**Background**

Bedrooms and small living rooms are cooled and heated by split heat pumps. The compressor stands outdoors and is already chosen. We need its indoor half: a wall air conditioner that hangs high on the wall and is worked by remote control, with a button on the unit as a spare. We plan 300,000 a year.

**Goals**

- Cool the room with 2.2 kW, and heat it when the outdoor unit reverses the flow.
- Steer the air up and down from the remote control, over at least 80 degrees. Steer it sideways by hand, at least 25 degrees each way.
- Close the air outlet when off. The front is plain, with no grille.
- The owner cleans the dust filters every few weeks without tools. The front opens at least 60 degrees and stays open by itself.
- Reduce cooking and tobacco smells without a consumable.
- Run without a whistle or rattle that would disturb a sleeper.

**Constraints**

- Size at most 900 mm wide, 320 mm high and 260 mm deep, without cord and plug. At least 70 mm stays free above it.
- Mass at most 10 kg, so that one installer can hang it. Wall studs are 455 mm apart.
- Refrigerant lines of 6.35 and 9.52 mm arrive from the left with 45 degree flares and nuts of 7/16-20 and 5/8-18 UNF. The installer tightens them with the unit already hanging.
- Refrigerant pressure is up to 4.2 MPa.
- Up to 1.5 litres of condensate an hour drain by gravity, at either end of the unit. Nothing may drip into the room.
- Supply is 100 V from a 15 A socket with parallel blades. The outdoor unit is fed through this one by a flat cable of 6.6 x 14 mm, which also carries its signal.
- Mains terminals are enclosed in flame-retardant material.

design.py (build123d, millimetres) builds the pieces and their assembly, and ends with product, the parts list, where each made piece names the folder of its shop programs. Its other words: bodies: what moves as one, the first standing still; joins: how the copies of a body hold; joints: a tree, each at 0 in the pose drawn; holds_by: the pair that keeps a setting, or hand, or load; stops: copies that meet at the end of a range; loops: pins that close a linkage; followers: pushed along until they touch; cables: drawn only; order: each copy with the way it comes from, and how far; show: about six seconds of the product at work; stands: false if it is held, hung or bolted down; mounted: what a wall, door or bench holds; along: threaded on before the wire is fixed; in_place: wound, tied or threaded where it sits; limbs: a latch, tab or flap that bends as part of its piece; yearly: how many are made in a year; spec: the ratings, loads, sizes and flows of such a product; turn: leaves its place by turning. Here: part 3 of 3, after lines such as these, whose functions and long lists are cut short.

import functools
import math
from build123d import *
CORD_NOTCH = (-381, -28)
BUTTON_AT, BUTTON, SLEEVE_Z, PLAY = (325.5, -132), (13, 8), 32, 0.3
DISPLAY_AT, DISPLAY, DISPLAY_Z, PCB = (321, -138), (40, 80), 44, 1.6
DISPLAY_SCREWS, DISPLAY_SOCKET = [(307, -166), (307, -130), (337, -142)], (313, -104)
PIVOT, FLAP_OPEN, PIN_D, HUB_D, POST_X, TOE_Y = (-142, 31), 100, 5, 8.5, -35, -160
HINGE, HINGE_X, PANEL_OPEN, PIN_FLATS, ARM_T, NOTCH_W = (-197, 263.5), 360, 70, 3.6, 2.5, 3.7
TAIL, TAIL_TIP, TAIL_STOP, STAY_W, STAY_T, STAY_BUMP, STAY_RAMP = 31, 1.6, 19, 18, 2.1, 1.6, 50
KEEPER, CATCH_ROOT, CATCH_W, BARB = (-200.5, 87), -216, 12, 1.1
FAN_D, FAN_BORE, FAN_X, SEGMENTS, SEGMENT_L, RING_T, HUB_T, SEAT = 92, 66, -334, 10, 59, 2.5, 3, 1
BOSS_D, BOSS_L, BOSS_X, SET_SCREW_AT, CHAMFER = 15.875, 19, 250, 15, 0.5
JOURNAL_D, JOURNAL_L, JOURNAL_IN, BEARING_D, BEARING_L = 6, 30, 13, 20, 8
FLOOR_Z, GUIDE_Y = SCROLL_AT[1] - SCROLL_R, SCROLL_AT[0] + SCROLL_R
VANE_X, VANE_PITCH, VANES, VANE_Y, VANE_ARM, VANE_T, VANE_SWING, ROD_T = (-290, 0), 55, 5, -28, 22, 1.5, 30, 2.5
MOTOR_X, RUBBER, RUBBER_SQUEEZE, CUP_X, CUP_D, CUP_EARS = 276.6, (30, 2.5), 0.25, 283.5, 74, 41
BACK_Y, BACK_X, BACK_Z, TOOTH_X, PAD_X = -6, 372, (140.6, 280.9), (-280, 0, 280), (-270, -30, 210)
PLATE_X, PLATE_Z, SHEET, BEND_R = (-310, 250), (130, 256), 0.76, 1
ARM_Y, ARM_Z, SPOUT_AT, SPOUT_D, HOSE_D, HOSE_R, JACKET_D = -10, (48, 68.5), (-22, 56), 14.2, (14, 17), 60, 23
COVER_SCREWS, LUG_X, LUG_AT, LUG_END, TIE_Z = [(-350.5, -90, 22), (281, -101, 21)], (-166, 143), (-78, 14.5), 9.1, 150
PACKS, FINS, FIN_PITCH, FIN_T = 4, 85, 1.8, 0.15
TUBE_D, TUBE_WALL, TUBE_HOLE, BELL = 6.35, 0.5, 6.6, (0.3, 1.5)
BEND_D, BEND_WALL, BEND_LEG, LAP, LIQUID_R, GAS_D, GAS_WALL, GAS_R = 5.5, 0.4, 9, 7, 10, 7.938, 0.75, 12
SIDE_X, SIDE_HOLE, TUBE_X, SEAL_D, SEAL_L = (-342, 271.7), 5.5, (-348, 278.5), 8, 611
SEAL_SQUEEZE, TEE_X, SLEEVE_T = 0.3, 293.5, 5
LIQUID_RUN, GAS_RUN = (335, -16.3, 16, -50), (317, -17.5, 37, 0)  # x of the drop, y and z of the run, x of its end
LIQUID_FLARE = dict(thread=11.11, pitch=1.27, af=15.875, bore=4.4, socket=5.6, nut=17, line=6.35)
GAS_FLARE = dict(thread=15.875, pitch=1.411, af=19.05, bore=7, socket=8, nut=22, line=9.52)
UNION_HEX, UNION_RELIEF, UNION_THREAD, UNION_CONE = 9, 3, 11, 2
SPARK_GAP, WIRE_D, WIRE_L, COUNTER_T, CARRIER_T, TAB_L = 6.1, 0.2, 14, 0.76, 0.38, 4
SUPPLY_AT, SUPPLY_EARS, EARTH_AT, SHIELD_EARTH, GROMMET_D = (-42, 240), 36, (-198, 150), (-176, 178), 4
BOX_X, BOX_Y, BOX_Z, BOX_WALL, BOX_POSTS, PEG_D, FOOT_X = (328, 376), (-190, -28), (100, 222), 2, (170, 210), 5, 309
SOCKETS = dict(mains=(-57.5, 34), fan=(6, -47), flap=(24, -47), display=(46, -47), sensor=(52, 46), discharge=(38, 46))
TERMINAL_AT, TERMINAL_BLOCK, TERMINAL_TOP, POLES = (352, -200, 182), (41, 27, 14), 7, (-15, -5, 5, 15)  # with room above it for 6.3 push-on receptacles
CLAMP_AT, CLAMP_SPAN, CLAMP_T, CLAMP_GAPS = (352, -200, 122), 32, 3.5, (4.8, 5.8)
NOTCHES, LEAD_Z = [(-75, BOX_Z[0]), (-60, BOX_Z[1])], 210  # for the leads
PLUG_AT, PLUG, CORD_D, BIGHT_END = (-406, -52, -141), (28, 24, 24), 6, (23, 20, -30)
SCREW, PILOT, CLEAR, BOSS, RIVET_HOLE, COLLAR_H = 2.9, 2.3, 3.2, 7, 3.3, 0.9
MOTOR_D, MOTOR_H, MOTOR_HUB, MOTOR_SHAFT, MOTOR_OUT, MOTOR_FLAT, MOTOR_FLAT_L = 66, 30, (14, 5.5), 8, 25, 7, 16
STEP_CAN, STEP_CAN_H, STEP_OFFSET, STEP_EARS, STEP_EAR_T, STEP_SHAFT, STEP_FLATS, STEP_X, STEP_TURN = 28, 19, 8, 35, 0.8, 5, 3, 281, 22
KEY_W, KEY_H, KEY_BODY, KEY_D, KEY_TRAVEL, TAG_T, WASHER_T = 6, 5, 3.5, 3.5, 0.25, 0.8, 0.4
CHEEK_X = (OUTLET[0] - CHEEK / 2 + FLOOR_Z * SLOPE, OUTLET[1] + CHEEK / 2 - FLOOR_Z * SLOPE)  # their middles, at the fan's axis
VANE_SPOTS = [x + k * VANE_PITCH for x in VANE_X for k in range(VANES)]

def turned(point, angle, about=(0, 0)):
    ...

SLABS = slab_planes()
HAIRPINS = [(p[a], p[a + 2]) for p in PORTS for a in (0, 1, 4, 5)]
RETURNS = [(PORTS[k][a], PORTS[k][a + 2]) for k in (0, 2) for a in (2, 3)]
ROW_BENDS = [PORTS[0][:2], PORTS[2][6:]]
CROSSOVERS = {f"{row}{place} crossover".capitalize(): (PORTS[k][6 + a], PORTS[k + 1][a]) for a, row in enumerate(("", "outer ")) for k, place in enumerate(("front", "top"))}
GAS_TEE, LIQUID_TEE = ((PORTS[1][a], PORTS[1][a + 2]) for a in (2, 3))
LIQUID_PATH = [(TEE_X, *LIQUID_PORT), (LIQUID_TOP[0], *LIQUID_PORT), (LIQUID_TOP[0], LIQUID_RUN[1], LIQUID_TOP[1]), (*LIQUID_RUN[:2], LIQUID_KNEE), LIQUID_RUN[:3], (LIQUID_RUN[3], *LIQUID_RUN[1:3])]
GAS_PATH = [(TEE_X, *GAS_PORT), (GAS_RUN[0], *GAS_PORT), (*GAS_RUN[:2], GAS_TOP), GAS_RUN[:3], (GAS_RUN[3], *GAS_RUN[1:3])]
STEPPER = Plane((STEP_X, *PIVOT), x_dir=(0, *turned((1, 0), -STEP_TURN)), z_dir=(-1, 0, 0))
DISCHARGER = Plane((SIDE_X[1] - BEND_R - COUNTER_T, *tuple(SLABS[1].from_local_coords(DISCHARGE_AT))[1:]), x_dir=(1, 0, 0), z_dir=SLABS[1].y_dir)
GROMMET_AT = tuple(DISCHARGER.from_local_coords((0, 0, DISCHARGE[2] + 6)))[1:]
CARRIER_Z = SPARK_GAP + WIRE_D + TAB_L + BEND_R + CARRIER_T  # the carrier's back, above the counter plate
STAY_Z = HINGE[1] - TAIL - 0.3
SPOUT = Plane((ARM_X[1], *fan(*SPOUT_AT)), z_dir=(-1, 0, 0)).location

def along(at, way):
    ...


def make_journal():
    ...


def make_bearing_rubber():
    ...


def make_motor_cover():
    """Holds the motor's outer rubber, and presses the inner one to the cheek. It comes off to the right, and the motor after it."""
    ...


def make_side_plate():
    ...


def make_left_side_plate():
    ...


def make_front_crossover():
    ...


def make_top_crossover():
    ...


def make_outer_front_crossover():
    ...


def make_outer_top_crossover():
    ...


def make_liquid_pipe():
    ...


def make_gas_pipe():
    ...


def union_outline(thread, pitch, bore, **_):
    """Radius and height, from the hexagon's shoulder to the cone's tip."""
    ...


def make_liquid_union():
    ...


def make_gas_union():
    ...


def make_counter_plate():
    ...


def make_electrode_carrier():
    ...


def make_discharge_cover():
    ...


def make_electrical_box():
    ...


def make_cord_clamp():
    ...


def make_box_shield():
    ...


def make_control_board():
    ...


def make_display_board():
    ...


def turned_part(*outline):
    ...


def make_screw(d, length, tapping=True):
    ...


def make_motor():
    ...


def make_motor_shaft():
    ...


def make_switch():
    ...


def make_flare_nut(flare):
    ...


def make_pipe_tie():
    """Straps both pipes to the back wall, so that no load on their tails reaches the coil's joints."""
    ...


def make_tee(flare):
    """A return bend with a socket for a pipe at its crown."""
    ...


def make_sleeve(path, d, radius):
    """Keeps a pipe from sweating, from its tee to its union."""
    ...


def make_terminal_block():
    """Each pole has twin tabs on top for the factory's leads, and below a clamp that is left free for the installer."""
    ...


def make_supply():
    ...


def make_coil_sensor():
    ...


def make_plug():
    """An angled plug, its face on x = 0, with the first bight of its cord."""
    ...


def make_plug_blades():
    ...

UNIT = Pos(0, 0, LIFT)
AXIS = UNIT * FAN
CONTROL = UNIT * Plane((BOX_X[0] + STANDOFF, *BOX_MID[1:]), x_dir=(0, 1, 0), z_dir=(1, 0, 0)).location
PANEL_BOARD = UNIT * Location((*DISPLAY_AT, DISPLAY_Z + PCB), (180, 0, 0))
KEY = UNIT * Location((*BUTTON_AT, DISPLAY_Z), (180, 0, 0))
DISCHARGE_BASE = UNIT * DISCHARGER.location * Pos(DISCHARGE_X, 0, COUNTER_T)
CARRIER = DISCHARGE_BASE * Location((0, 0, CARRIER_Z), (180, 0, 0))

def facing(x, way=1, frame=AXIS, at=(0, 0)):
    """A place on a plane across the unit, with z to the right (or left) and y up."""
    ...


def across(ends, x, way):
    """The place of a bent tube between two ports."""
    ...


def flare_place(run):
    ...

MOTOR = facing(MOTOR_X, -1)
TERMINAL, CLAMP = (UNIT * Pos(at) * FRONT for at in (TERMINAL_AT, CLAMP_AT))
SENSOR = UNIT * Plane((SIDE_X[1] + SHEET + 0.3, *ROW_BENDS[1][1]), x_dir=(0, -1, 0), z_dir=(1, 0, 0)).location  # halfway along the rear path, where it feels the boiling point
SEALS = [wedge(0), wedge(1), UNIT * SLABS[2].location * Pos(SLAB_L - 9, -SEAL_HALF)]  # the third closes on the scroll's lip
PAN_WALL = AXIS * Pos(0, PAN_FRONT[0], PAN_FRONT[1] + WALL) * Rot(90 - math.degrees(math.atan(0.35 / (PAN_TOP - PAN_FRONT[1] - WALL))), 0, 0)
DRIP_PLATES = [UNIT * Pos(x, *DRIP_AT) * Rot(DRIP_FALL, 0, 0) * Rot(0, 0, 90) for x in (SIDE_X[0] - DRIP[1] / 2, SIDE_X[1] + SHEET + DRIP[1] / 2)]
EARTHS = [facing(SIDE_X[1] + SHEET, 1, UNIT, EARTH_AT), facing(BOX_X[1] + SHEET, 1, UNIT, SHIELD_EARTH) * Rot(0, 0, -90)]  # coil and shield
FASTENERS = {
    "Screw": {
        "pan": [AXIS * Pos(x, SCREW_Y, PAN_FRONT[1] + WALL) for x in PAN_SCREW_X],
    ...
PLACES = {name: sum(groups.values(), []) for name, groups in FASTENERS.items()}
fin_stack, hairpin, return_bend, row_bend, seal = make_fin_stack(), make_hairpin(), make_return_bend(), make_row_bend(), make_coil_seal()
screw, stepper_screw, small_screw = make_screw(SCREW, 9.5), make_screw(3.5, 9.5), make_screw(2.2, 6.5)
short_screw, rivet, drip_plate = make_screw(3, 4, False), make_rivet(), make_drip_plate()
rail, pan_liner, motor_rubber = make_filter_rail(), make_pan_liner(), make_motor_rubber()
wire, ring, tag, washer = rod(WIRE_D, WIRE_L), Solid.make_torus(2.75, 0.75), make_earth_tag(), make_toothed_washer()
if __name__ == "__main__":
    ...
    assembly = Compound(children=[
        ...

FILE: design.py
        AXIS * along((BOSS_X + SET_SCREW_AT, -MOTOR_FLAT + MOTOR_SHAFT / 2 - 5, 0), (0, -1, 0)) * turned_part((0, -5), (1.15, -5), (1.5, -4.6), (1.5, 0), (0, 0)),  # Set screw-1
        facing(FAN_X + JOURNAL_IN - JOURNAL_L) * make_journal(),  # Journal-1
        facing(CHEEK_X[0]) * make_bearing_rubber(),  # Bearing rubber-1

        facing(CHEEK_X[0] + BEARING_L / 2) * turned_part((3.03, 1), (3.03, -7), (4, -7), (4, 0), (6, 0), (6, 1)),  # Bearing bush-1
        facing(CUP_X) * make_motor_cover(),  # Motor cover-1
        MOTOR * make_motor(),  # Fan motor-1
        MOTOR * make_motor_shaft(),  # Fan motor shaft-1
        *[place * motor_rubber for place in (MOTOR, facing(MOTOR_X + MOTOR_H))],  # Motor rubber
        facing(SIDE_X[0] + SHEET, -1) * make_left_side_plate(),  # Left side plate-1
        facing(SIDE_X[1]) * make_side_plate(),  # Side plate-1
        *[place * drip_plate for place in DRIP_PLATES],  # Drip plate
        *[UNIT * slab.location * Pos(0, 0, k * FINS * FIN_PITCH) * fin_stack for slab in SLABS for k in range(PACKS)],  # Fin stack

        *[across(ends, TUBE_X[1], -1) * hairpin for ends in HAIRPINS],  # Hairpin
        *[across(ends, TUBE_X[1] - LAP, 1) * return_bend for ends in RETURNS],  # Return bend
        *[across(ends, TUBE_X[1] - LAP, 1) * row_bend for ends in ROW_BENDS],  # Row bend
        across(CROSSOVERS["Front crossover"], TUBE_X[1] - LAP, 1) * make_front_crossover(),  # Front crossover-1
        across(CROSSOVERS["Top crossover"], TUBE_X[1] - LAP, 1) * make_top_crossover(),  # Top crossover-1

        across(CROSSOVERS["Outer front crossover"], TUBE_X[1] - LAP, 1) * make_outer_front_crossover(),  # Outer front crossover-1
        across(CROSSOVERS["Outer top crossover"], TUBE_X[1] - LAP, 1) * make_outer_top_crossover(),  # Outer top crossover-1
        across(LIQUID_TEE, TUBE_X[1] - LAP, 1) * make_tee(LIQUID_FLARE),  # Liquid tee-1
        across(GAS_TEE, TUBE_X[1] - LAP, 1) * make_tee(GAS_FLARE),  # Gas tee-1
        UNIT * make_liquid_pipe(),  # Liquid pipe-1
        UNIT * make_gas_pipe(),  # Gas pipe-1
        UNIT * make_sleeve(LIQUID_PATH, BEND_D, LIQUID_R),  # Liquid sleeve-1
        UNIT * make_sleeve(GAS_PATH, GAS_D, GAS_R),  # Gas sleeve-1
        UNIT * Pos(0, 0, TIE_Z) * make_pipe_tie(),  # Pipe tie-1
        flare_place(LIQUID_RUN) * make_liquid_union(),  # Liquid union-1
        flare_place(GAS_RUN) * make_gas_union(),  # Gas union-1
        flare_place(LIQUID_RUN) * make_flare_nut(LIQUID_FLARE),  # Liquid flare nut-1
        flare_place(GAS_RUN) * make_flare_nut(GAS_FLARE),  # Gas flare nut-1
        *[place * seal for place in SEALS],  # Coil seal
        SENSOR * make_coil_sensor(),  # Coil sensor-1
        UNIT * DISCHARGER.location * make_counter_plate(),  # Counter plate-1
        DISCHARGE_BASE * make_discharge_cover(),  # Discharge cover-1
        CARRIER * make_electrode_carrier(),  # Electrode carrier-1
        *[CARRIER * along((x - WIRE_L / 2, 5 + BEND_R + CARRIER_T / 2, CARRIER_Z - SPARK_GAP - WIRE_D / 2), (1, 0, 0)) * wire for x in (-10, 10)],  # Discharge wire
        *[CARRIER * Pos(s * 13, 0, CARRIER_T) * small_screw for s in (-1, 1)],  # Carrier screw
        facing(SIDE_X[1] + SHEET, 1, UNIT, SUPPLY_AT) * make_supply(),  # High-voltage supply-1
        *[place * washer for place in EARTHS],  # Toothed washer
        *[place * Pos(0, 0, WASHER_T) * tag for place in EARTHS],  # Earth tag
        facing(SIDE_X[1] + SHEET, 1, UNIT, GROMMET_AT) * turned_part((1.25, 1), (3, 1), (3, 0), (2, 0), (2, -1), (3, -1), (3, -2), (1.25, -2)),  # Grommet-1
        UNIT * make_electrical_box(),  # Electrical box-1
        facing(BOX_X[1], 1, UNIT) * make_box_shield(),  # Box shield-1
        CONTROL * make_control_board(),  # Control board-1
        PANEL_BOARD * make_display_board(),  # Display board-1
        KEY * make_switch(),  # Switch-1
        KEY * turned_part((0, KEY_BODY - 0.8), (KEY_D / 2, KEY_BODY - 0.8), (KEY_D / 2, KEY_H - 0.15), (KEY_D / 2 - 0.15, KEY_H), (0, KEY_H)),  # Switch plunger-1
        TERMINAL * make_terminal_block(),  # Terminal block-1
        TERMINAL * Pos(0, 0, TERMINAL_BLOCK[2]) * make_screw(SCREW, 22),  # Terminal screw-1
        CLAMP * make_cord_clamp(),  # Cord clamp-1
        UNIT * Pos(PLUG_AT) * make_plug(),  # Plug-1
        UNIT * Pos(PLUG_AT) * make_plug_blades(),  # Plug blades-1
        *[place * screw for place in PLACES["Screw"]],  # Screw
        *[place * stepper_screw for place in PLACES["Stepper screw"]],  # Stepper screw
        *[place * short_screw for place in PLACES["Short screw"]],  # Short screw
        *[place * rivet for place in PLACES["Rivet"]],  # Rivet
    ])


def spot(place, *point):
    return list((place * Pos(*point)).position)


def way(place, *vector):
    return list(Vector(spot(place, *vector)) - place.position)


def copies(name, count, first=1):
    return [f"{name}-{first + k}" for k in range(count)]


def put(what, direction=None, travel=30):
    return {"put": [what] if isinstance(what, str) else what, **({"from": direction, "travel": travel} if direction else {})}


def drive(group):
    name = next(name for name, groups in FASTENERS.items() if group in groups)
    return [put(f"{name}-{PLACES[name].index(place) + 1}", way(place, 0, 0, 1), 12) for place in FASTENERS[name][group]]


def lead(d, colour, *points):
    return {"d": d, "finish": f"{colour} plastic", "through": [["frame", spot(UNIT, *at), list(direction)] for at, direction in points]}


def harness(colours, spread, *points):
    """Thin cores side by side."""
    shifts = [Vector(spread) * 1.3 * (k - (len(colours) - 1) / 2) for k in range(len(colours))]
    return [lead(1.3, colour, *[(Vector(at) + shift, direction) for at, direction in points]) for colour, shift in zip(colours, shifts)]


def at_unit(place, *point):
    return tuple(Vector(spot(place, *point)) - UNIT.position)


def socket(name, offset=0):
    """The end of a lead on its connector of the control board."""
    return at_unit(CONTROL, SOCKETS[name][0], SOCKETS[name][1] + offset, PCB + 6), LEFT


def tab(k, level):
    """The end of a lead on the rear (0) or front (1) tab of a pole: live, neutral, signal, earth."""
    return at_unit(TERMINAL, POLES[k], TERMINAL_TOP + 6, 4 + 6 * level), BELOW


def made(material, finish, **more):
    return {"material": material, "finish": finish, **more}


def bought(name, material, finish, **more):
    return {"bought": name, "material": material, "finish": finish, **more}


def flare_thread(flare, male):
    start = UNION_HEX + UNION_RELIEF + (not male)
    return [{"male": male, "d": flare["thread"], "pitch": flare["pitch"], "from": [0, 0, start], "to": [0, 0, union_outline(**flare)[3][1]]}]


RIGHT, LEFT, ABOVE, BELOW, AHEAD, BEHIND = [1, 0, 0], [-1, 0, 0], [0, 0, 1], [0, 0, -1], [0, -1, 0], [0, 1, 0]
DRAW = way(AXIS, 0, 0, 1)
UNDRAW = way(AXIS, 0, 0, -1)
WHITE, IVORY, GREY, BLACK, STEEL = "#eff0f3 plastic", "#e9eae7 plastic", "#55585c plastic", "black plastic", "galvanised steel DX51D"
FAN_MOTOR, FLAP_MOTOR = "fan motor 12 V 20 W, brushless, resin-packed, 66 x 30, two hubs for rubber mounts, shaft 8 mm", "small geared stepper 12 V, 1:64, can 28 mm, shaft 5 mm"
SWITCH, MAINS_PLUG = "tactile switch 6 x 6 x 5, surface mount, 1.6 N", "angled mains plug 125 V 15 A on its cord"
MADE = {
    "Base frame": made("HIPS", GREY), "Front casing": made("HIPS", IVORY), "Front panel": made("ABS", WHITE), "Bottom cover": made("HIPS", IVORY),
    "Flap": made("ABS", WHITE), "Receiver window": made("PC", "#26282a plastic"), "Lamp guide": made("PC", "#7d8182 plastic"), "Button": made("ABS", WHITE),
    "Service cover": made("ABS V0", IVORY), "Filter frame": made("PP", BLACK), "Wall plate": made(STEEL, "zinc steel"), "Drain pan": made("HIPS", GREY),
    "Vane": made("PP", GREY), "Link rod": made("PP", GREY), "Filter rail": made("PP", IVORY),
    **{name: made("foam", "white foam") for name in ("Scroll liner", "Pan liner", "Arm liner")},  # closed-cell
    "Fan end segment": made("SAN", BLACK), "Fan segment": made("SAN", BLACK), "Fan hub": made("SAN", BLACK),
    "Fan boss": made("aluminium 6061-T6", "aluminium"), "Journal": made("stainless steel 304", "stainless steel"),
    "Bearing rubber": made("rubber EPDM", "black rubber"), "Motor rubber": made("rubber EPDM", "black rubber"), "Motor cover": made("HIPS", GREY),
    "Left side plate": made(STEEL, "zinc steel"), "Side plate": made(STEEL, "zinc steel"), "Drip plate": made(STEEL, "zinc steel"), "Fin stack": made("aluminium 1050-H14", "aluminium"), "Coil seal": made("foam", "dark grey foam"),
    "Hairpin": made("copper", "copper", set=True), **{name: made("copper", "copper") for name in ("Return bend", "Row bend", *CROSSOVERS, "Liquid pipe", "Gas pipe")},
    "Liquid union": made("brass C360", "brass", threads=flare_thread(LIQUID_FLARE, True)), "Gas union": made("brass C360", "brass", threads=flare_thread(GAS_FLARE, True)),
    "Counter plate": made("stainless steel 304", "stainless steel"), "Electrode carrier": made("stainless steel 304", "stainless steel"), "Discharge cover": made("PC V0", BLACK),
    "Electrical box": made("ABS V0", BLACK), "Cord clamp": made("PA6-GF30", BLACK),
    "Box shield": made(STEEL, "zinc steel"), "Control board": made("FR4", "green plastic"), "Display board": made("FR4", "green plastic")}
BOUGHT = {
    "Filter mesh": bought("air filter mesh, woven PP, 50 threads an inch", "fabric", "dark grey fabric", grams=6),
    "Drain hose": bought("corrugated drain hose, bore 14, with a cuff at each end, 660 long", "LDPE", "light grey plastic", grams=40, tube=HOSE_D[1], flexible=True),
    "Hose sleeve": bought("closed-cell foam pipe insulation, bore 17, wall 3", "foam", "light grey foam"),
    "Pipe tie": bought("cable tie 3.6 x 140, nylon, 180 N", "pa66", "white plastic", flexible=True),
    **{f"{name} tee": bought(f"three-way copper return bend 5.5 x 0.4, span 21, socket {flare['socket']}", "copper", "copper") for name, flare in (("Liquid", LIQUID_FLARE), ("Gas", GAS_FLARE))},
    "Hose tie": bought("cable tie 3.6 x 140, nylon, 180 N", "pa66", "white plastic", flexible=True), "Friction ring": {"bought": "ORING 4x1.5"},
    **{f"{name} sleeve": bought(f"closed-cell foam pipe insulation, bore {d:.1f}, wall {SLEEVE_T}", "foam", "light grey foam") for name, d in (("Liquid", BEND_D), ("Gas", GAS_D))},
    "Set screw": {"bought": "ISO4026 M3x5"}, "Short screw": {"bought": "ISO7045 M3x4"},  # with a locking patch, except on the earths' toothed washers
    "Rivet": bought("steel blind rivet 3.2 x 6, dome, zinc steel, grip 0.5 to 3", "mild steel", "zinc steel", set=True),
    "Screw": {"bought": "TAPPING 2.9x9.5"}, "Stepper screw": {"bought": "TAPPING 3.5x9.5"}, "Carrier screw": {"bought": "TAPPING 2.2x6.5"}, "Terminal screw": {"bought": "TAPPING 2.9x22"},
    "Flap motor": bought(FLAP_MOTOR, "zinc steel", "zinc steel", grams=40), "Flap motor cover": bought(FLAP_MOTOR, "abs", "blue plastic"), "Flap motor shaft": bought(FLAP_MOTOR, "steel", "steel"),
    "Fan motor": bought(FAN_MOTOR, "aluminium and copper", "aluminium", grams=300), "Fan motor shaft": bought(FAN_MOTOR, "steel", "steel"),
    "Bearing bush": bought("flanged plain bush 6 x 8 x 8, flange 12, plastic", "acetal", "white plastic"),
    "Liquid flare nut": bought("flare nut 7/16-20 UNF for 6.35 tube", "brass", "brass", threads=flare_thread(LIQUID_FLARE, False)),
    "Gas flare nut": bought("flare nut 5/8-18 UNF for 9.52 tube", "brass", "brass", threads=flare_thread(GAS_FLARE, False)),
    "Coil sensor": bought("NTC thermistor 10k on a spring pipe clip", "copper", "copper"),
    "Discharge wire": bought("tungsten wire 0.2 x 14", "tungsten", "steel"),
    "High-voltage supply": bought("potted high-voltage module 12 V to 5 kV, 1 W", "PBT", BLACK, grams=15),
    "Grommet": bought("rubber grommet for a 4 mm hole, 4 x 2.5, 1 mm panel", "rubber", "black rubber", flexible=True),
    "Earth tag": bought("ring terminal M3", "brass", "tin"), "Toothed washer": bought("toothed lock washer DIN 6797 A 3.2", "spring steel", "zinc steel"),
    "Switch": bought(SWITCH, "pa6", BLACK), "Switch plunger": bought(SWITCH, "pom", "grey plastic"),
    "Terminal block": bought("terminal block, 4 poles, 250 V, 20 A, a screw clamp and twin 6.3 tabs on each", "bakelite", BLACK, grams=25),
    "Plug": bought(MAINS_PLUG, "pvc", "#e8e3da plastic", grams=30), "Plug blades": bought(MAINS_PLUG, "brass", "brass")}
WHEEL = ["Fan end segment-1", *copies("Fan segment", SEGMENTS - 1), "Fan hub-1"]
HAIRPIN_AT = {port: f"Hairpin-{k + 1}" for k, ends in enumerate(HAIRPINS) for port in ends}
BENDS = {**dict(zip(copies("Return bend", len(RETURNS)), RETURNS)), **dict(zip(copies("Row bend", 2), ROW_BENDS)), "Liquid tee-1": LIQUID_TEE, "Gas tee-1": GAS_TEE,
         **{f"{name}-1": ends for name, ends in CROSSOVERS.items()}}
SIDE_PLATES, RAILS = ["Left side plate-1", "Side plate-1"], copies("Filter rail", 3)
FIRST_VANES = (1, VANES + 1)
HOOK_AT = spot(UNIT, 0, BACK_Y, PLATE_Z[1] + 8)
LOW_NOTCH, TOP_NOTCH = [(BOX_X[1] - 5, *at) for at in NOTCHES]
CORD_GRIP, CORD_END = (at_unit(CLAMP, BOSS - CLAMP_SPAN / 2, up, -CLAMP_GAPS[0] / 2) for up in (-22, 16))
TAG_ENDS = [at_unit(place, 0, -11, WASHER_T + TAG_T) for place in EARTHS]
SUPPLY_X = SIDE_X[1] + SHEET + 7
CABLES = [  # the installer adds the outdoor unit's cable
    lead(CORD_D, "#e8e3da", (Vector(PLUG_AT) + BIGHT_END, ABOVE), ((-378, -30, -80), ABOVE), ((-380, CORD_NOTCH[1], 15), ABOVE), ((-365, -10, 36), [1, 0.3, 1]), ((-325, -5, 56), RIGHT),
         ((335, -4.5, 56), RIGHT), ((350, -45, 84), AHEAD), ((345, -180, 88), AHEAD), (CORD_GRIP, ABOVE), (CORD_END, ABOVE)),
    *[lead(2.6, colour, (CORD_END, ABOVE), ((341.5 + 3.5 * k, -195, LEAD_Z), ABOVE), tab(k, 0)) for k, colour in enumerate(("black", "white"))],
    *[lead(2, colour, (tab(k, 1)[0], ABOVE), ((344 + 6 * k, BOX_Y[0], LEAD_Z + 1), BEHIND), socket("mains", offset)) for k, (colour, offset) in enumerate((("black", 0), ("white", -7.92), ("red", 7.92)))],
    # earth: from the wall socket's screw to the earth pole's clamp, and from its tabs to coil and shield
    lead(2.4, "#e8e3da", ((*PLUG_AT[:2], -196), RIGHT), ((-376, -42, -165), ABOVE), ((-386, -37, -70), ABOVE), ((-381, -22.5, 15), ABOVE), ((-368, -5, 40), [1, 0.3, 1]), ((-325, -5, 63), RIGHT),
         ((335, -5, 63), RIGHT), ((360, -45, 84), AHEAD), ((350, -180, 90), AHEAD), ((347.8, -197.5, 122), ABOVE), ((365, -208, 148), ABOVE), (at_unit(TERMINAL, POLES[3], -18, 9), ABOVE)),
    lead(2.4, "green", (TAG_ENDS[0], [1, 0, -1]), ((305, -205, 180), ABOVE), ((BOX_X[0], -214, LEAD_Z), RIGHT), ((360, -213, LEAD_Z + 3), RIGHT), tab(3, 1)),
    lead(2.4, "green", (TAG_ENDS[1], AHEAD), ((379, -200, 200), ABOVE), ((BOX_X[1] - 2, -204, LEAD_Z), LEFT), tab(3, 0)),
    *harness(("red", "black", "yellow", "blue"), BEHIND, (at_unit(MOTOR, 0, -25, -MOTOR_H), RIGHT), ((345, -85, 90), RIGHT), (Vector(LOW_NOTCH) + (3, 0, 0), ABOVE), socket("fan")),
    *harness(("red", "orange", "yellow", "pink", "blue"), BEHIND, (at_unit(UNIT * STEPPER.location, 0, -STEP_OFFSET - 17, -9), ABOVE), ((325, -100, 62), RIGHT), (LOW_NOTCH, ABOVE), socket("flap")),
    *harness(("red", "black", *["white"] * 6), RIGHT, ((DISPLAY_SOCKET[0], DISPLAY_SOCKET[1] + 4.5, DISPLAY_Z - 3), BEHIND), ((350, -72, 60), ABOVE), (Vector(LOW_NOTCH) + (0, 4.5, 0), ABOVE), socket("display")),
    *harness(("black", "black"), BEHIND, (at_unit(SENSOR, -TUBE_HOLE / 2 - 2.85, 0, 16), RIGHT), ((298, -42, 200), ABOVE), ((335, -52, 238), RIGHT), (Vector(TOP_NOTCH) + (0, 3, 0), BELOW), socket("sensor")),
    *harness(("red", "black"), BEHIND, ((SUPPLY_X + 7, *SUPPLY_AT), RIGHT), ((335, -62, 238), RIGHT), (Vector(TOP_NOTCH) + (0, -3, 0), BELOW), socket("discharge")),
    # 5 kV to the wires, and back from the counter plate through its rivets and the side plate's earth
    lead(1.8, "white", ((SUPPLY_X, SUPPLY_AT[0] - 13, SUPPLY_AT[1] + 8), AHEAD), ((287, -105, 250), AHEAD), ((SIDE_X[1], *GROMMET_AT), LEFT),
         *[(at_unit(CARRIER, 2.5, 0, z), way(CARRIER, 0, 0, 1)) for z in (-10, 0)]),
    lead(1.8, "green", ((SUPPLY_X, SUPPLY_AT[0] - 13, SUPPLY_AT[1] + 5), AHEAD), ((292, -105, 247), AHEAD), ((297, -190, 215), BELOW), (TAG_ENDS[0], [-1, 0, 1]))]

product = {
    "name": "Wall air conditioner, indoor unit",
    "yearly": 300000,
    "pieces": {**{name: {"folder": name.lower().replace(" ", "_"), **entry} for name, entry in MADE.items()}, **BOUGHT},
    "bodies": {"frame": ["Base frame-1"], "panel": ["Front panel-1"], "flap": ["Flap-1", "Flap motor shaft-1"], "button": ["Button-1"], "plunger": ["Switch plunger-1"],
               "fan": [*WHEEL, "Fan boss-1", "Set screw-1", "Journal-1", "Fan motor shaft-1"],
               **{f"vane {k + 1}": [f"Vane-{k + 1}"] for k in range(2 * VANES)}, "rod 1": ["Link rod-1"], "rod 2": ["Link rod-2"]},

    "joins": [
        *[[a, b, "weld"] for a, b in zip(WHEEL, WHEEL[1:])],  # ultrasonic
        ["Fan hub-1", "Fan boss-1", "overmould"], [WHEEL[0], "Journal-1", "overmould"], ["Bearing bush-1", "Bearing rubber-1", "press"],
        *[[name, part, "crimp"] for k, name in enumerate(copies("Hairpin", len(HAIRPINS))) for part in (*copies("Fin stack", PACKS, k // 4 * PACKS + 1), *SIDE_PLATES)],  # expanded from inside after lacing
        *[[name, HAIRPIN_AT[port], "solder"] for name, ends in BENDS.items() for port in ends],  # brazed by torch
        *[[f"{name} {end}-1", f"{name} pipe-1", "solder"] for name in ("Liquid", "Gas") for end in ("tee", "union")],  # brazed by torch
        ["Pipe tie-1", "Gas sleeve-1", "clamp"],
        ["Scroll liner-1", "Base frame-1", "glue"], *[[name, "Drain pan-1", "glue"] for name in (*copies("Pan liner", 3), "Arm liner-1")],
        *[[name, "Fan motor-1", "press"] for name in copies("Motor rubber", 2)], *[[name, "Front casing-1", "snap"] for name in RAILS],
        *[[f"Coil seal-{k + 1}", f"Fin stack-{k * PACKS + 1}", "glue"] for k in range(3)], ["Coil sensor-1", HAIRPIN_AT[ROW_BENDS[1][1]], "snap"],
        *[[name, "Electrode carrier-1", "weld"] for name in copies("Discharge wire", 2)],  # spot-welded to the tabs, not folded in
        ["Grommet-1", "Side plate-1", "snap"], ["Drain hose-1", "Drain pan-1", "press"], ["Hose tie-1", "Drain hose-1", "clamp"],
        ["Flap-1", "Base frame-1", "snap"], ["Front panel-1", "Front casing-1", "snap"],
        *[[name, "Base frame-1", "snap"] for name in copies("Vane", 2 * VANES)],
        ["Receiver window-1", "Bottom cover-1", "glue"], ["Lamp guide-1", "Bottom cover-1", "glue"], ["Switch-1", "Display board-1", "solder"],
        *[[f"Filter frame-{k}", f"Filter mesh-{k}", "weld"] for k in (1, 2)],  # heat-welded, not moulded in
        *[join for k in (1, 2) for join in ([f"Filter frame-{k}", "Front casing-1", "rests"], *[[f"Filter frame-{k}", name, "rests"] for name in RAILS[k - 1:k + 1]])],
        ["Front casing-1", "Base frame-1", "snap"], ["Wall plate-1", "Bottom cover-1", "snap"]],
    "joints": [
        {"name": "fan", "type": "hinge", "on": "frame", "moves": "fan", "at": spot(AXIS, 0, 0, 0), "axis": LEFT},
        {"name": "flap", "type": "hinge", "on": "frame", "moves": "flap", "at": spot(UNIT, 0, *PIVOT), "axis": RIGHT, "range": [0, FLAP_OPEN], "holds_by": ["Flap motor-1", "Flap motor shaft-1"]},
        {"name": "panel", "type": "hinge", "on": "frame", "moves": "panel", "at": spot(UNIT, 0, *HINGE), "axis": LEFT, "range": [0, PANEL_OPEN], "holds_by": ["Front panel-1", "Front casing-1"]},  # its catches keep it shut, the stays open
        {"name": "button", "type": "slide", "on": "frame", "moves": "button", "at": spot(UNIT, *BUTTON_AT, SLEEVE_Z), "axis": ABOVE, "range": [0, PLAY + KEY_TRAVEL]},
        {"name": "plunger", "type": "slide", "on": "frame", "moves": "plunger", "at": spot(KEY, 0, 0, KEY_H), "axis": ABOVE, "range": [0, KEY_TRAVEL]},
        *[{"name": f"vane {k}", "type": "hinge", "on": "frame", "moves": f"vane {k}", "at": spot(AXIS, x, VANE_Y, FLOOR_Z), "axis": DRAW,
           **({"range": [-VANE_SWING, VANE_SWING], "holds_by": [f"Friction ring-{k // VANES + 1}", f"Vane-{k}"]} if k in FIRST_VANES else {})} for k, x in enumerate(VANE_SPOTS, 1)],
        *[{"name": f"rod {n}", "type": "hinge", "on": f"vane {k}", "moves": f"rod {n}", "at": spot(AXIS, VANE_SPOTS[k - 1], VANE_Y - VANE_ARM, FLOOR_Z + 0.1), "axis": DRAW}
          for n, k in enumerate(FIRST_VANES, 1)]],
    "loops": [{"between": [f"rod {(k - 1) // VANES + 1}", f"vane {k}"], "at": spot(AXIS, x, VANE_Y - VANE_ARM, FLOOR_Z + 0.1), "axis": DRAW}
              for k, x in enumerate(VANE_SPOTS, 1) if k not in FIRST_VANES],
    "limbs": [limb for k, x in enumerate((-HINGE_X, HINGE_X), 1) for limb in (
        {"name": f"catch {k}", "of": "Front panel-1", "box": [[x - CATCH_W, CATCH_ROOT + 1, KEEPER[1] - 2], [x + CATCH_W, KEEPER[0] + 6, KEEPER[1] + 3]],
         "at": spot(UNIT, x, CATCH_ROOT + 1, KEEPER[1] + 1), "axis": RIGHT, "range": [0, 6]},
        {"name": f"stay {k}", "of": "Front casing-1", "box": [[x - STAY_W / 2 - 1, HINGE[0] - 18.5, STAY_Z - 3], [x + STAY_W / 2 + 1, HINGE[0] + 10, STAY_Z + 2.5]],
         "at": spot(UNIT, x, HINGE[0] - 18.5, STAY_Z - STAY_T / 2), "axis": LEFT, "range": [0, 5.5]})],
    "followers": [{"joint": "plunger", "between": ["Switch plunger-1", "Button-1"], "toward": -1},
                  *[{"joint": f"{limb} {k}", "between": [f"{limb} {k}", other], "toward": -1} for limb, other in (("catch", "Front casing-1"), ("stay", "Front panel-1")) for k in (1, 2)]],
    "stops": [*[{"joint": "flap", "at": at, "between": ["Flap-1", "Drain pan-1"]} for at in (0, FLAP_OPEN)],
              *[{"joint": "panel", "at": at, "between": ["Front panel-1", "Front casing-1"]} for at in (0, PANEL_OPEN)],
              {"joint": "button", "at": 0, "between": ["Button-1", "Bottom cover-1"]}, {"joint": "button", "at": PLAY + KEY_TRAVEL, "between": ["Button-1", "Switch plunger-1"]},
              *[{"joint": f"vane {k}", "at": s * VANE_SWING, "between": [f"Link rod-{n}", "Base frame-1"]} for n, k in enumerate(FIRST_VANES, 1) for s in (-1, 1)]],
    "order": [
        *[put(copies("Fin stack", PACKS, k * PACKS + 1), k and list(slab.y_dir), 10) for k, slab in enumerate(SLABS)],
        *[step for k, side in ((1, LEFT), (2, RIGHT)) for step in (
            {"group": f"side {k}", "steps": [put(SIDE_PLATES[k - 1]), put(f"Drip plate-{k}", side, 10), *drive(f"drip {k}")]}, put(f"@side {k}", side, 10))],
        put(copies("Hairpin", len(HAIRPINS)), LEFT, 625),
        put(list(BENDS)[:-2], RIGHT, 12), put(list(BENDS)[-2:], RIGHT, 12), put("Gas pipe-1", RIGHT, 12), put("Liquid pipe-1", RIGHT, 12), put(["Liquid union-1", "Gas union-1"], LEFT, 12),
        put(["Liquid flare nut-1", "Gas flare nut-1"], LEFT, 14),
        *[{"put": [f"{name} sleeve-1"], "along": f"{name} pipe-1"} for name in ("Liquid", "Gas")],  # slit, and closed round the pipe after brazing
        put("Coil seal-1", AHEAD, 12), put("Coil seal-2", ABOVE, 12), put("Coil seal-3", AHEAD, 12), put("Coil sensor-1", BEHIND, 12),
        {"group": "chassis", "steps": [
            put("Base frame-1"), put([*copies("Link rod", 2), *copies("Friction ring", 2)], DRAW, 130), put(copies("Vane", 2 * VANES), DRAW, 130), put("Scroll liner-1", UNDRAW, 90),
            {"group": "pan", "steps": [put("Drain pan-1"), put(copies("Pan liner", 3), way(PAN_WALL, 0, 0, 1), 10), put("Arm liner-1", BELOW, 10)]},
            {"put": ["@pan"], "path": [[-16, 0, 0], way(AXIS, 0, 0, 200)]}, *drive("pan"),
            {"group": "fan", "steps": [
                put("Fan boss-1"), put("Fan hub-1", LEFT), *[put(name, LEFT, 10) for name in WHEEL[-2:0:-1]],
                {"group": "end", "steps": [put("Journal-1"), put(WHEEL[0], RIGHT)]}, put("@end", LEFT, 10),
                {"group": "motor", "steps": [put(["Fan motor-1", "Fan motor shaft-1"]), put("Motor rubber-1", LEFT), put("Motor rubber-2", RIGHT, 10)]}, put("@motor", RIGHT),
                put("Set screw-1", way(AXIS, 0, -1, 0), 10),
                {"group": "bearing", "steps": [put("Bearing rubber-1"), put("Bearing bush-1", RIGHT, 10)]}, put("@bearing", LEFT)]},
            put("@fan", DRAW, 150), put("Motor cover-1", RIGHT, 35), *drive("motor"),
            {**put("Flap-1", BELOW, 70), "turn": {"at": spot(UNIT, 0, *PIVOT), "axis": RIGHT, "angle": 90}}, put(["Flap motor-1", "Flap motor cover-1", "Flap motor shaft-1"], RIGHT, 20), *drive("stepper"),
            {"group": "underside", "steps": [
                put("Bottom cover-1"), put(["Receiver window-1", "Lamp guide-1", "Button-1"], ABOVE, 40),
                {"group": "display", "steps": [put("Display board-1"), put(["Switch-1", "Switch plunger-1"], BELOW, 10)]}, put("@display", ABOVE), *drive("display")]},
            put("@underside", BELOW, 60), *drive("cover"), *drive("lugs"),
            {"group": "hose", "steps": [put("Drain hose-1"), {"put": ["Hose sleeve-1"], "along": "Drain hose-1"}]},
            {"put": ["@hose"], "path": [[16, 0, 0], [0, 70, 10]]}, {"put": ["Hose tie-1"], "in_place": "tied"}]},
        # the coil is lifted onto the chassis, which here moves in its place
        {"put": ["@chassis"], "path": [way(AXIS, 0, 0, -11), [0, -6.8, -62], [-400, 0, 0], [0, 230, 0]]}, *drive("coil"), {"put": ["Pipe tie-1"], "in_place": "tied"},
        {"group": "discharge unit", "steps": [
            {"group": "electrode", "steps": [put("Electrode carrier-1"), put(copies("Discharge wire", 2), way(CARRIER, 0, 0, 1), 5)]},
            put("@electrode"), put("Discharge cover-1", way(CARRIER, 0, 0, -1)), put(copies("Carrier screw", 2), way(CARRIER, 0, 0, 1)),
            put("Counter plate-1", way(CARRIER, 0, 0, 1)), *drive("ears")]},
        put("@discharge unit", way(CARRIER, 0, 0, -1), 60), *drive("discharge"),
        put(["High-voltage supply-1", "Toothed washer-1", "Grommet-1"], RIGHT), put("Earth tag-1", RIGHT),
        *drive("supply"), *drive("coil earth"),
        {"group": "box", "steps": [
            put("Electrical box-1"), put("Control board-1", RIGHT, 50), *drive("board"), put(["Terminal block-1", "Cord clamp-1"], AHEAD), put("Terminal screw-1", AHEAD), *drive("clamp")]},
        put("@box", AHEAD, 220), *drive("box"),
        # the leads of motors, display, sensor and discharge supply are plugged in before the shield closes the box
        *[put(name, RIGHT) for name in ("Box shield-1", "Toothed washer-2", "Earth tag-2")], *drive("shield"), *drive("shield earth"),
        {"group": "casing", "steps": [put("Front casing-1"), {"put": RAILS, "path": [[0, 0, -6.3], [0, 230, 0]]}]}, put("@casing", AHEAD, 240), *drive("casing"),
        {"put": ["Service cover-1"], "path": [[0, -0.6, -4], [0, -30, 0]]}, *drive("service"),
        *[step for k in (1, 2) for step in ({"group": f"filter {k}", "steps": [put(f"Filter mesh-{k}"), put(f"Filter frame-{k}", DRAW, 10)]},
                                            {"put": [f"@filter {k}"], "path": [[0, 0, 2.8], [0, -10, 0], [0, 0, -2.4], [0, -220, 0]]})],
        {**put("Front panel-1", [0, *turned((-1, 0), -PANEL_OPEN)], 45), "turn": {"at": spot(UNIT, 0, *HINGE), "axis": LEFT, "angle": PANEL_OPEN}},
        {"put": ["Wall plate-1"], "path": [way(AXIS * Rot(4, 0, 0), 0, 0, -5), [0, 0, -10], [0, 20, 0]], "turn": {"at": HOOK_AT, "axis": RIGHT, "angle": 4}},
        put(["Plug-1", "Plug blades-1"], RIGHT)],
    "show": [{"move": {"button": PLAY + KEY_TRAVEL}, "seconds": 0.3}, {"light": True, "seconds": 0.3}, {"move": {"button": 0, "flap": 70}, "seconds": 1.2},
             {"move": {"fan": 1080, "vane 1": 30, f"vane {VANES + 1}": 30, "flap": 45}, "seconds": 1.6, "steady": True},
             {"move": {"fan": 2160, "vane 1": -30, f"vane {VANES + 1}": -30, "flap": 90}, "seconds": 1.6, "steady": True}, {"move": {"flap": 0, "panel": PANEL_OPEN}, "seconds": 1.5}],
    "cables": CABLES,
    # The watts are the unit's own: the outdoor unit's current only passes the terminal block. The flap's load is the air's, on top of its weight.
    "spec": {"grams": 8100, "volts": 100, "watts": 25, "loads": [{"in": name, "bar": 42} for name in ("Hairpin-1", "Return bend-1", "Gas pipe-1")],
             "work": [{"drive": "flap", "by": "motor", "out": "flap", "travel": FLAP_OPEN, "newtons": 7, "rated": 34}],
             "flows": [{"of": "water", "in": spot(UNIT, 200, -172, 62), "out": spot(AXIS * SPOUT, 0, 0, -20), "bore": 6},
                       {"of": "air", "in": spot(UNIT, -90, -103, 268), "out": spot(UNIT, -150, -165, 45), "open": {"flap": 60}},
                       {"of": "refrigerant", "bar": 42, "in": spot(flare_place(LIQUID_RUN), 0, 0, 20), "out": spot(flare_place(GAS_RUN), 0, 0, 20), "bore": 4}]},
    "stands": False,
    "mounted": ["Wall plate-1", "Plug-1"],
}
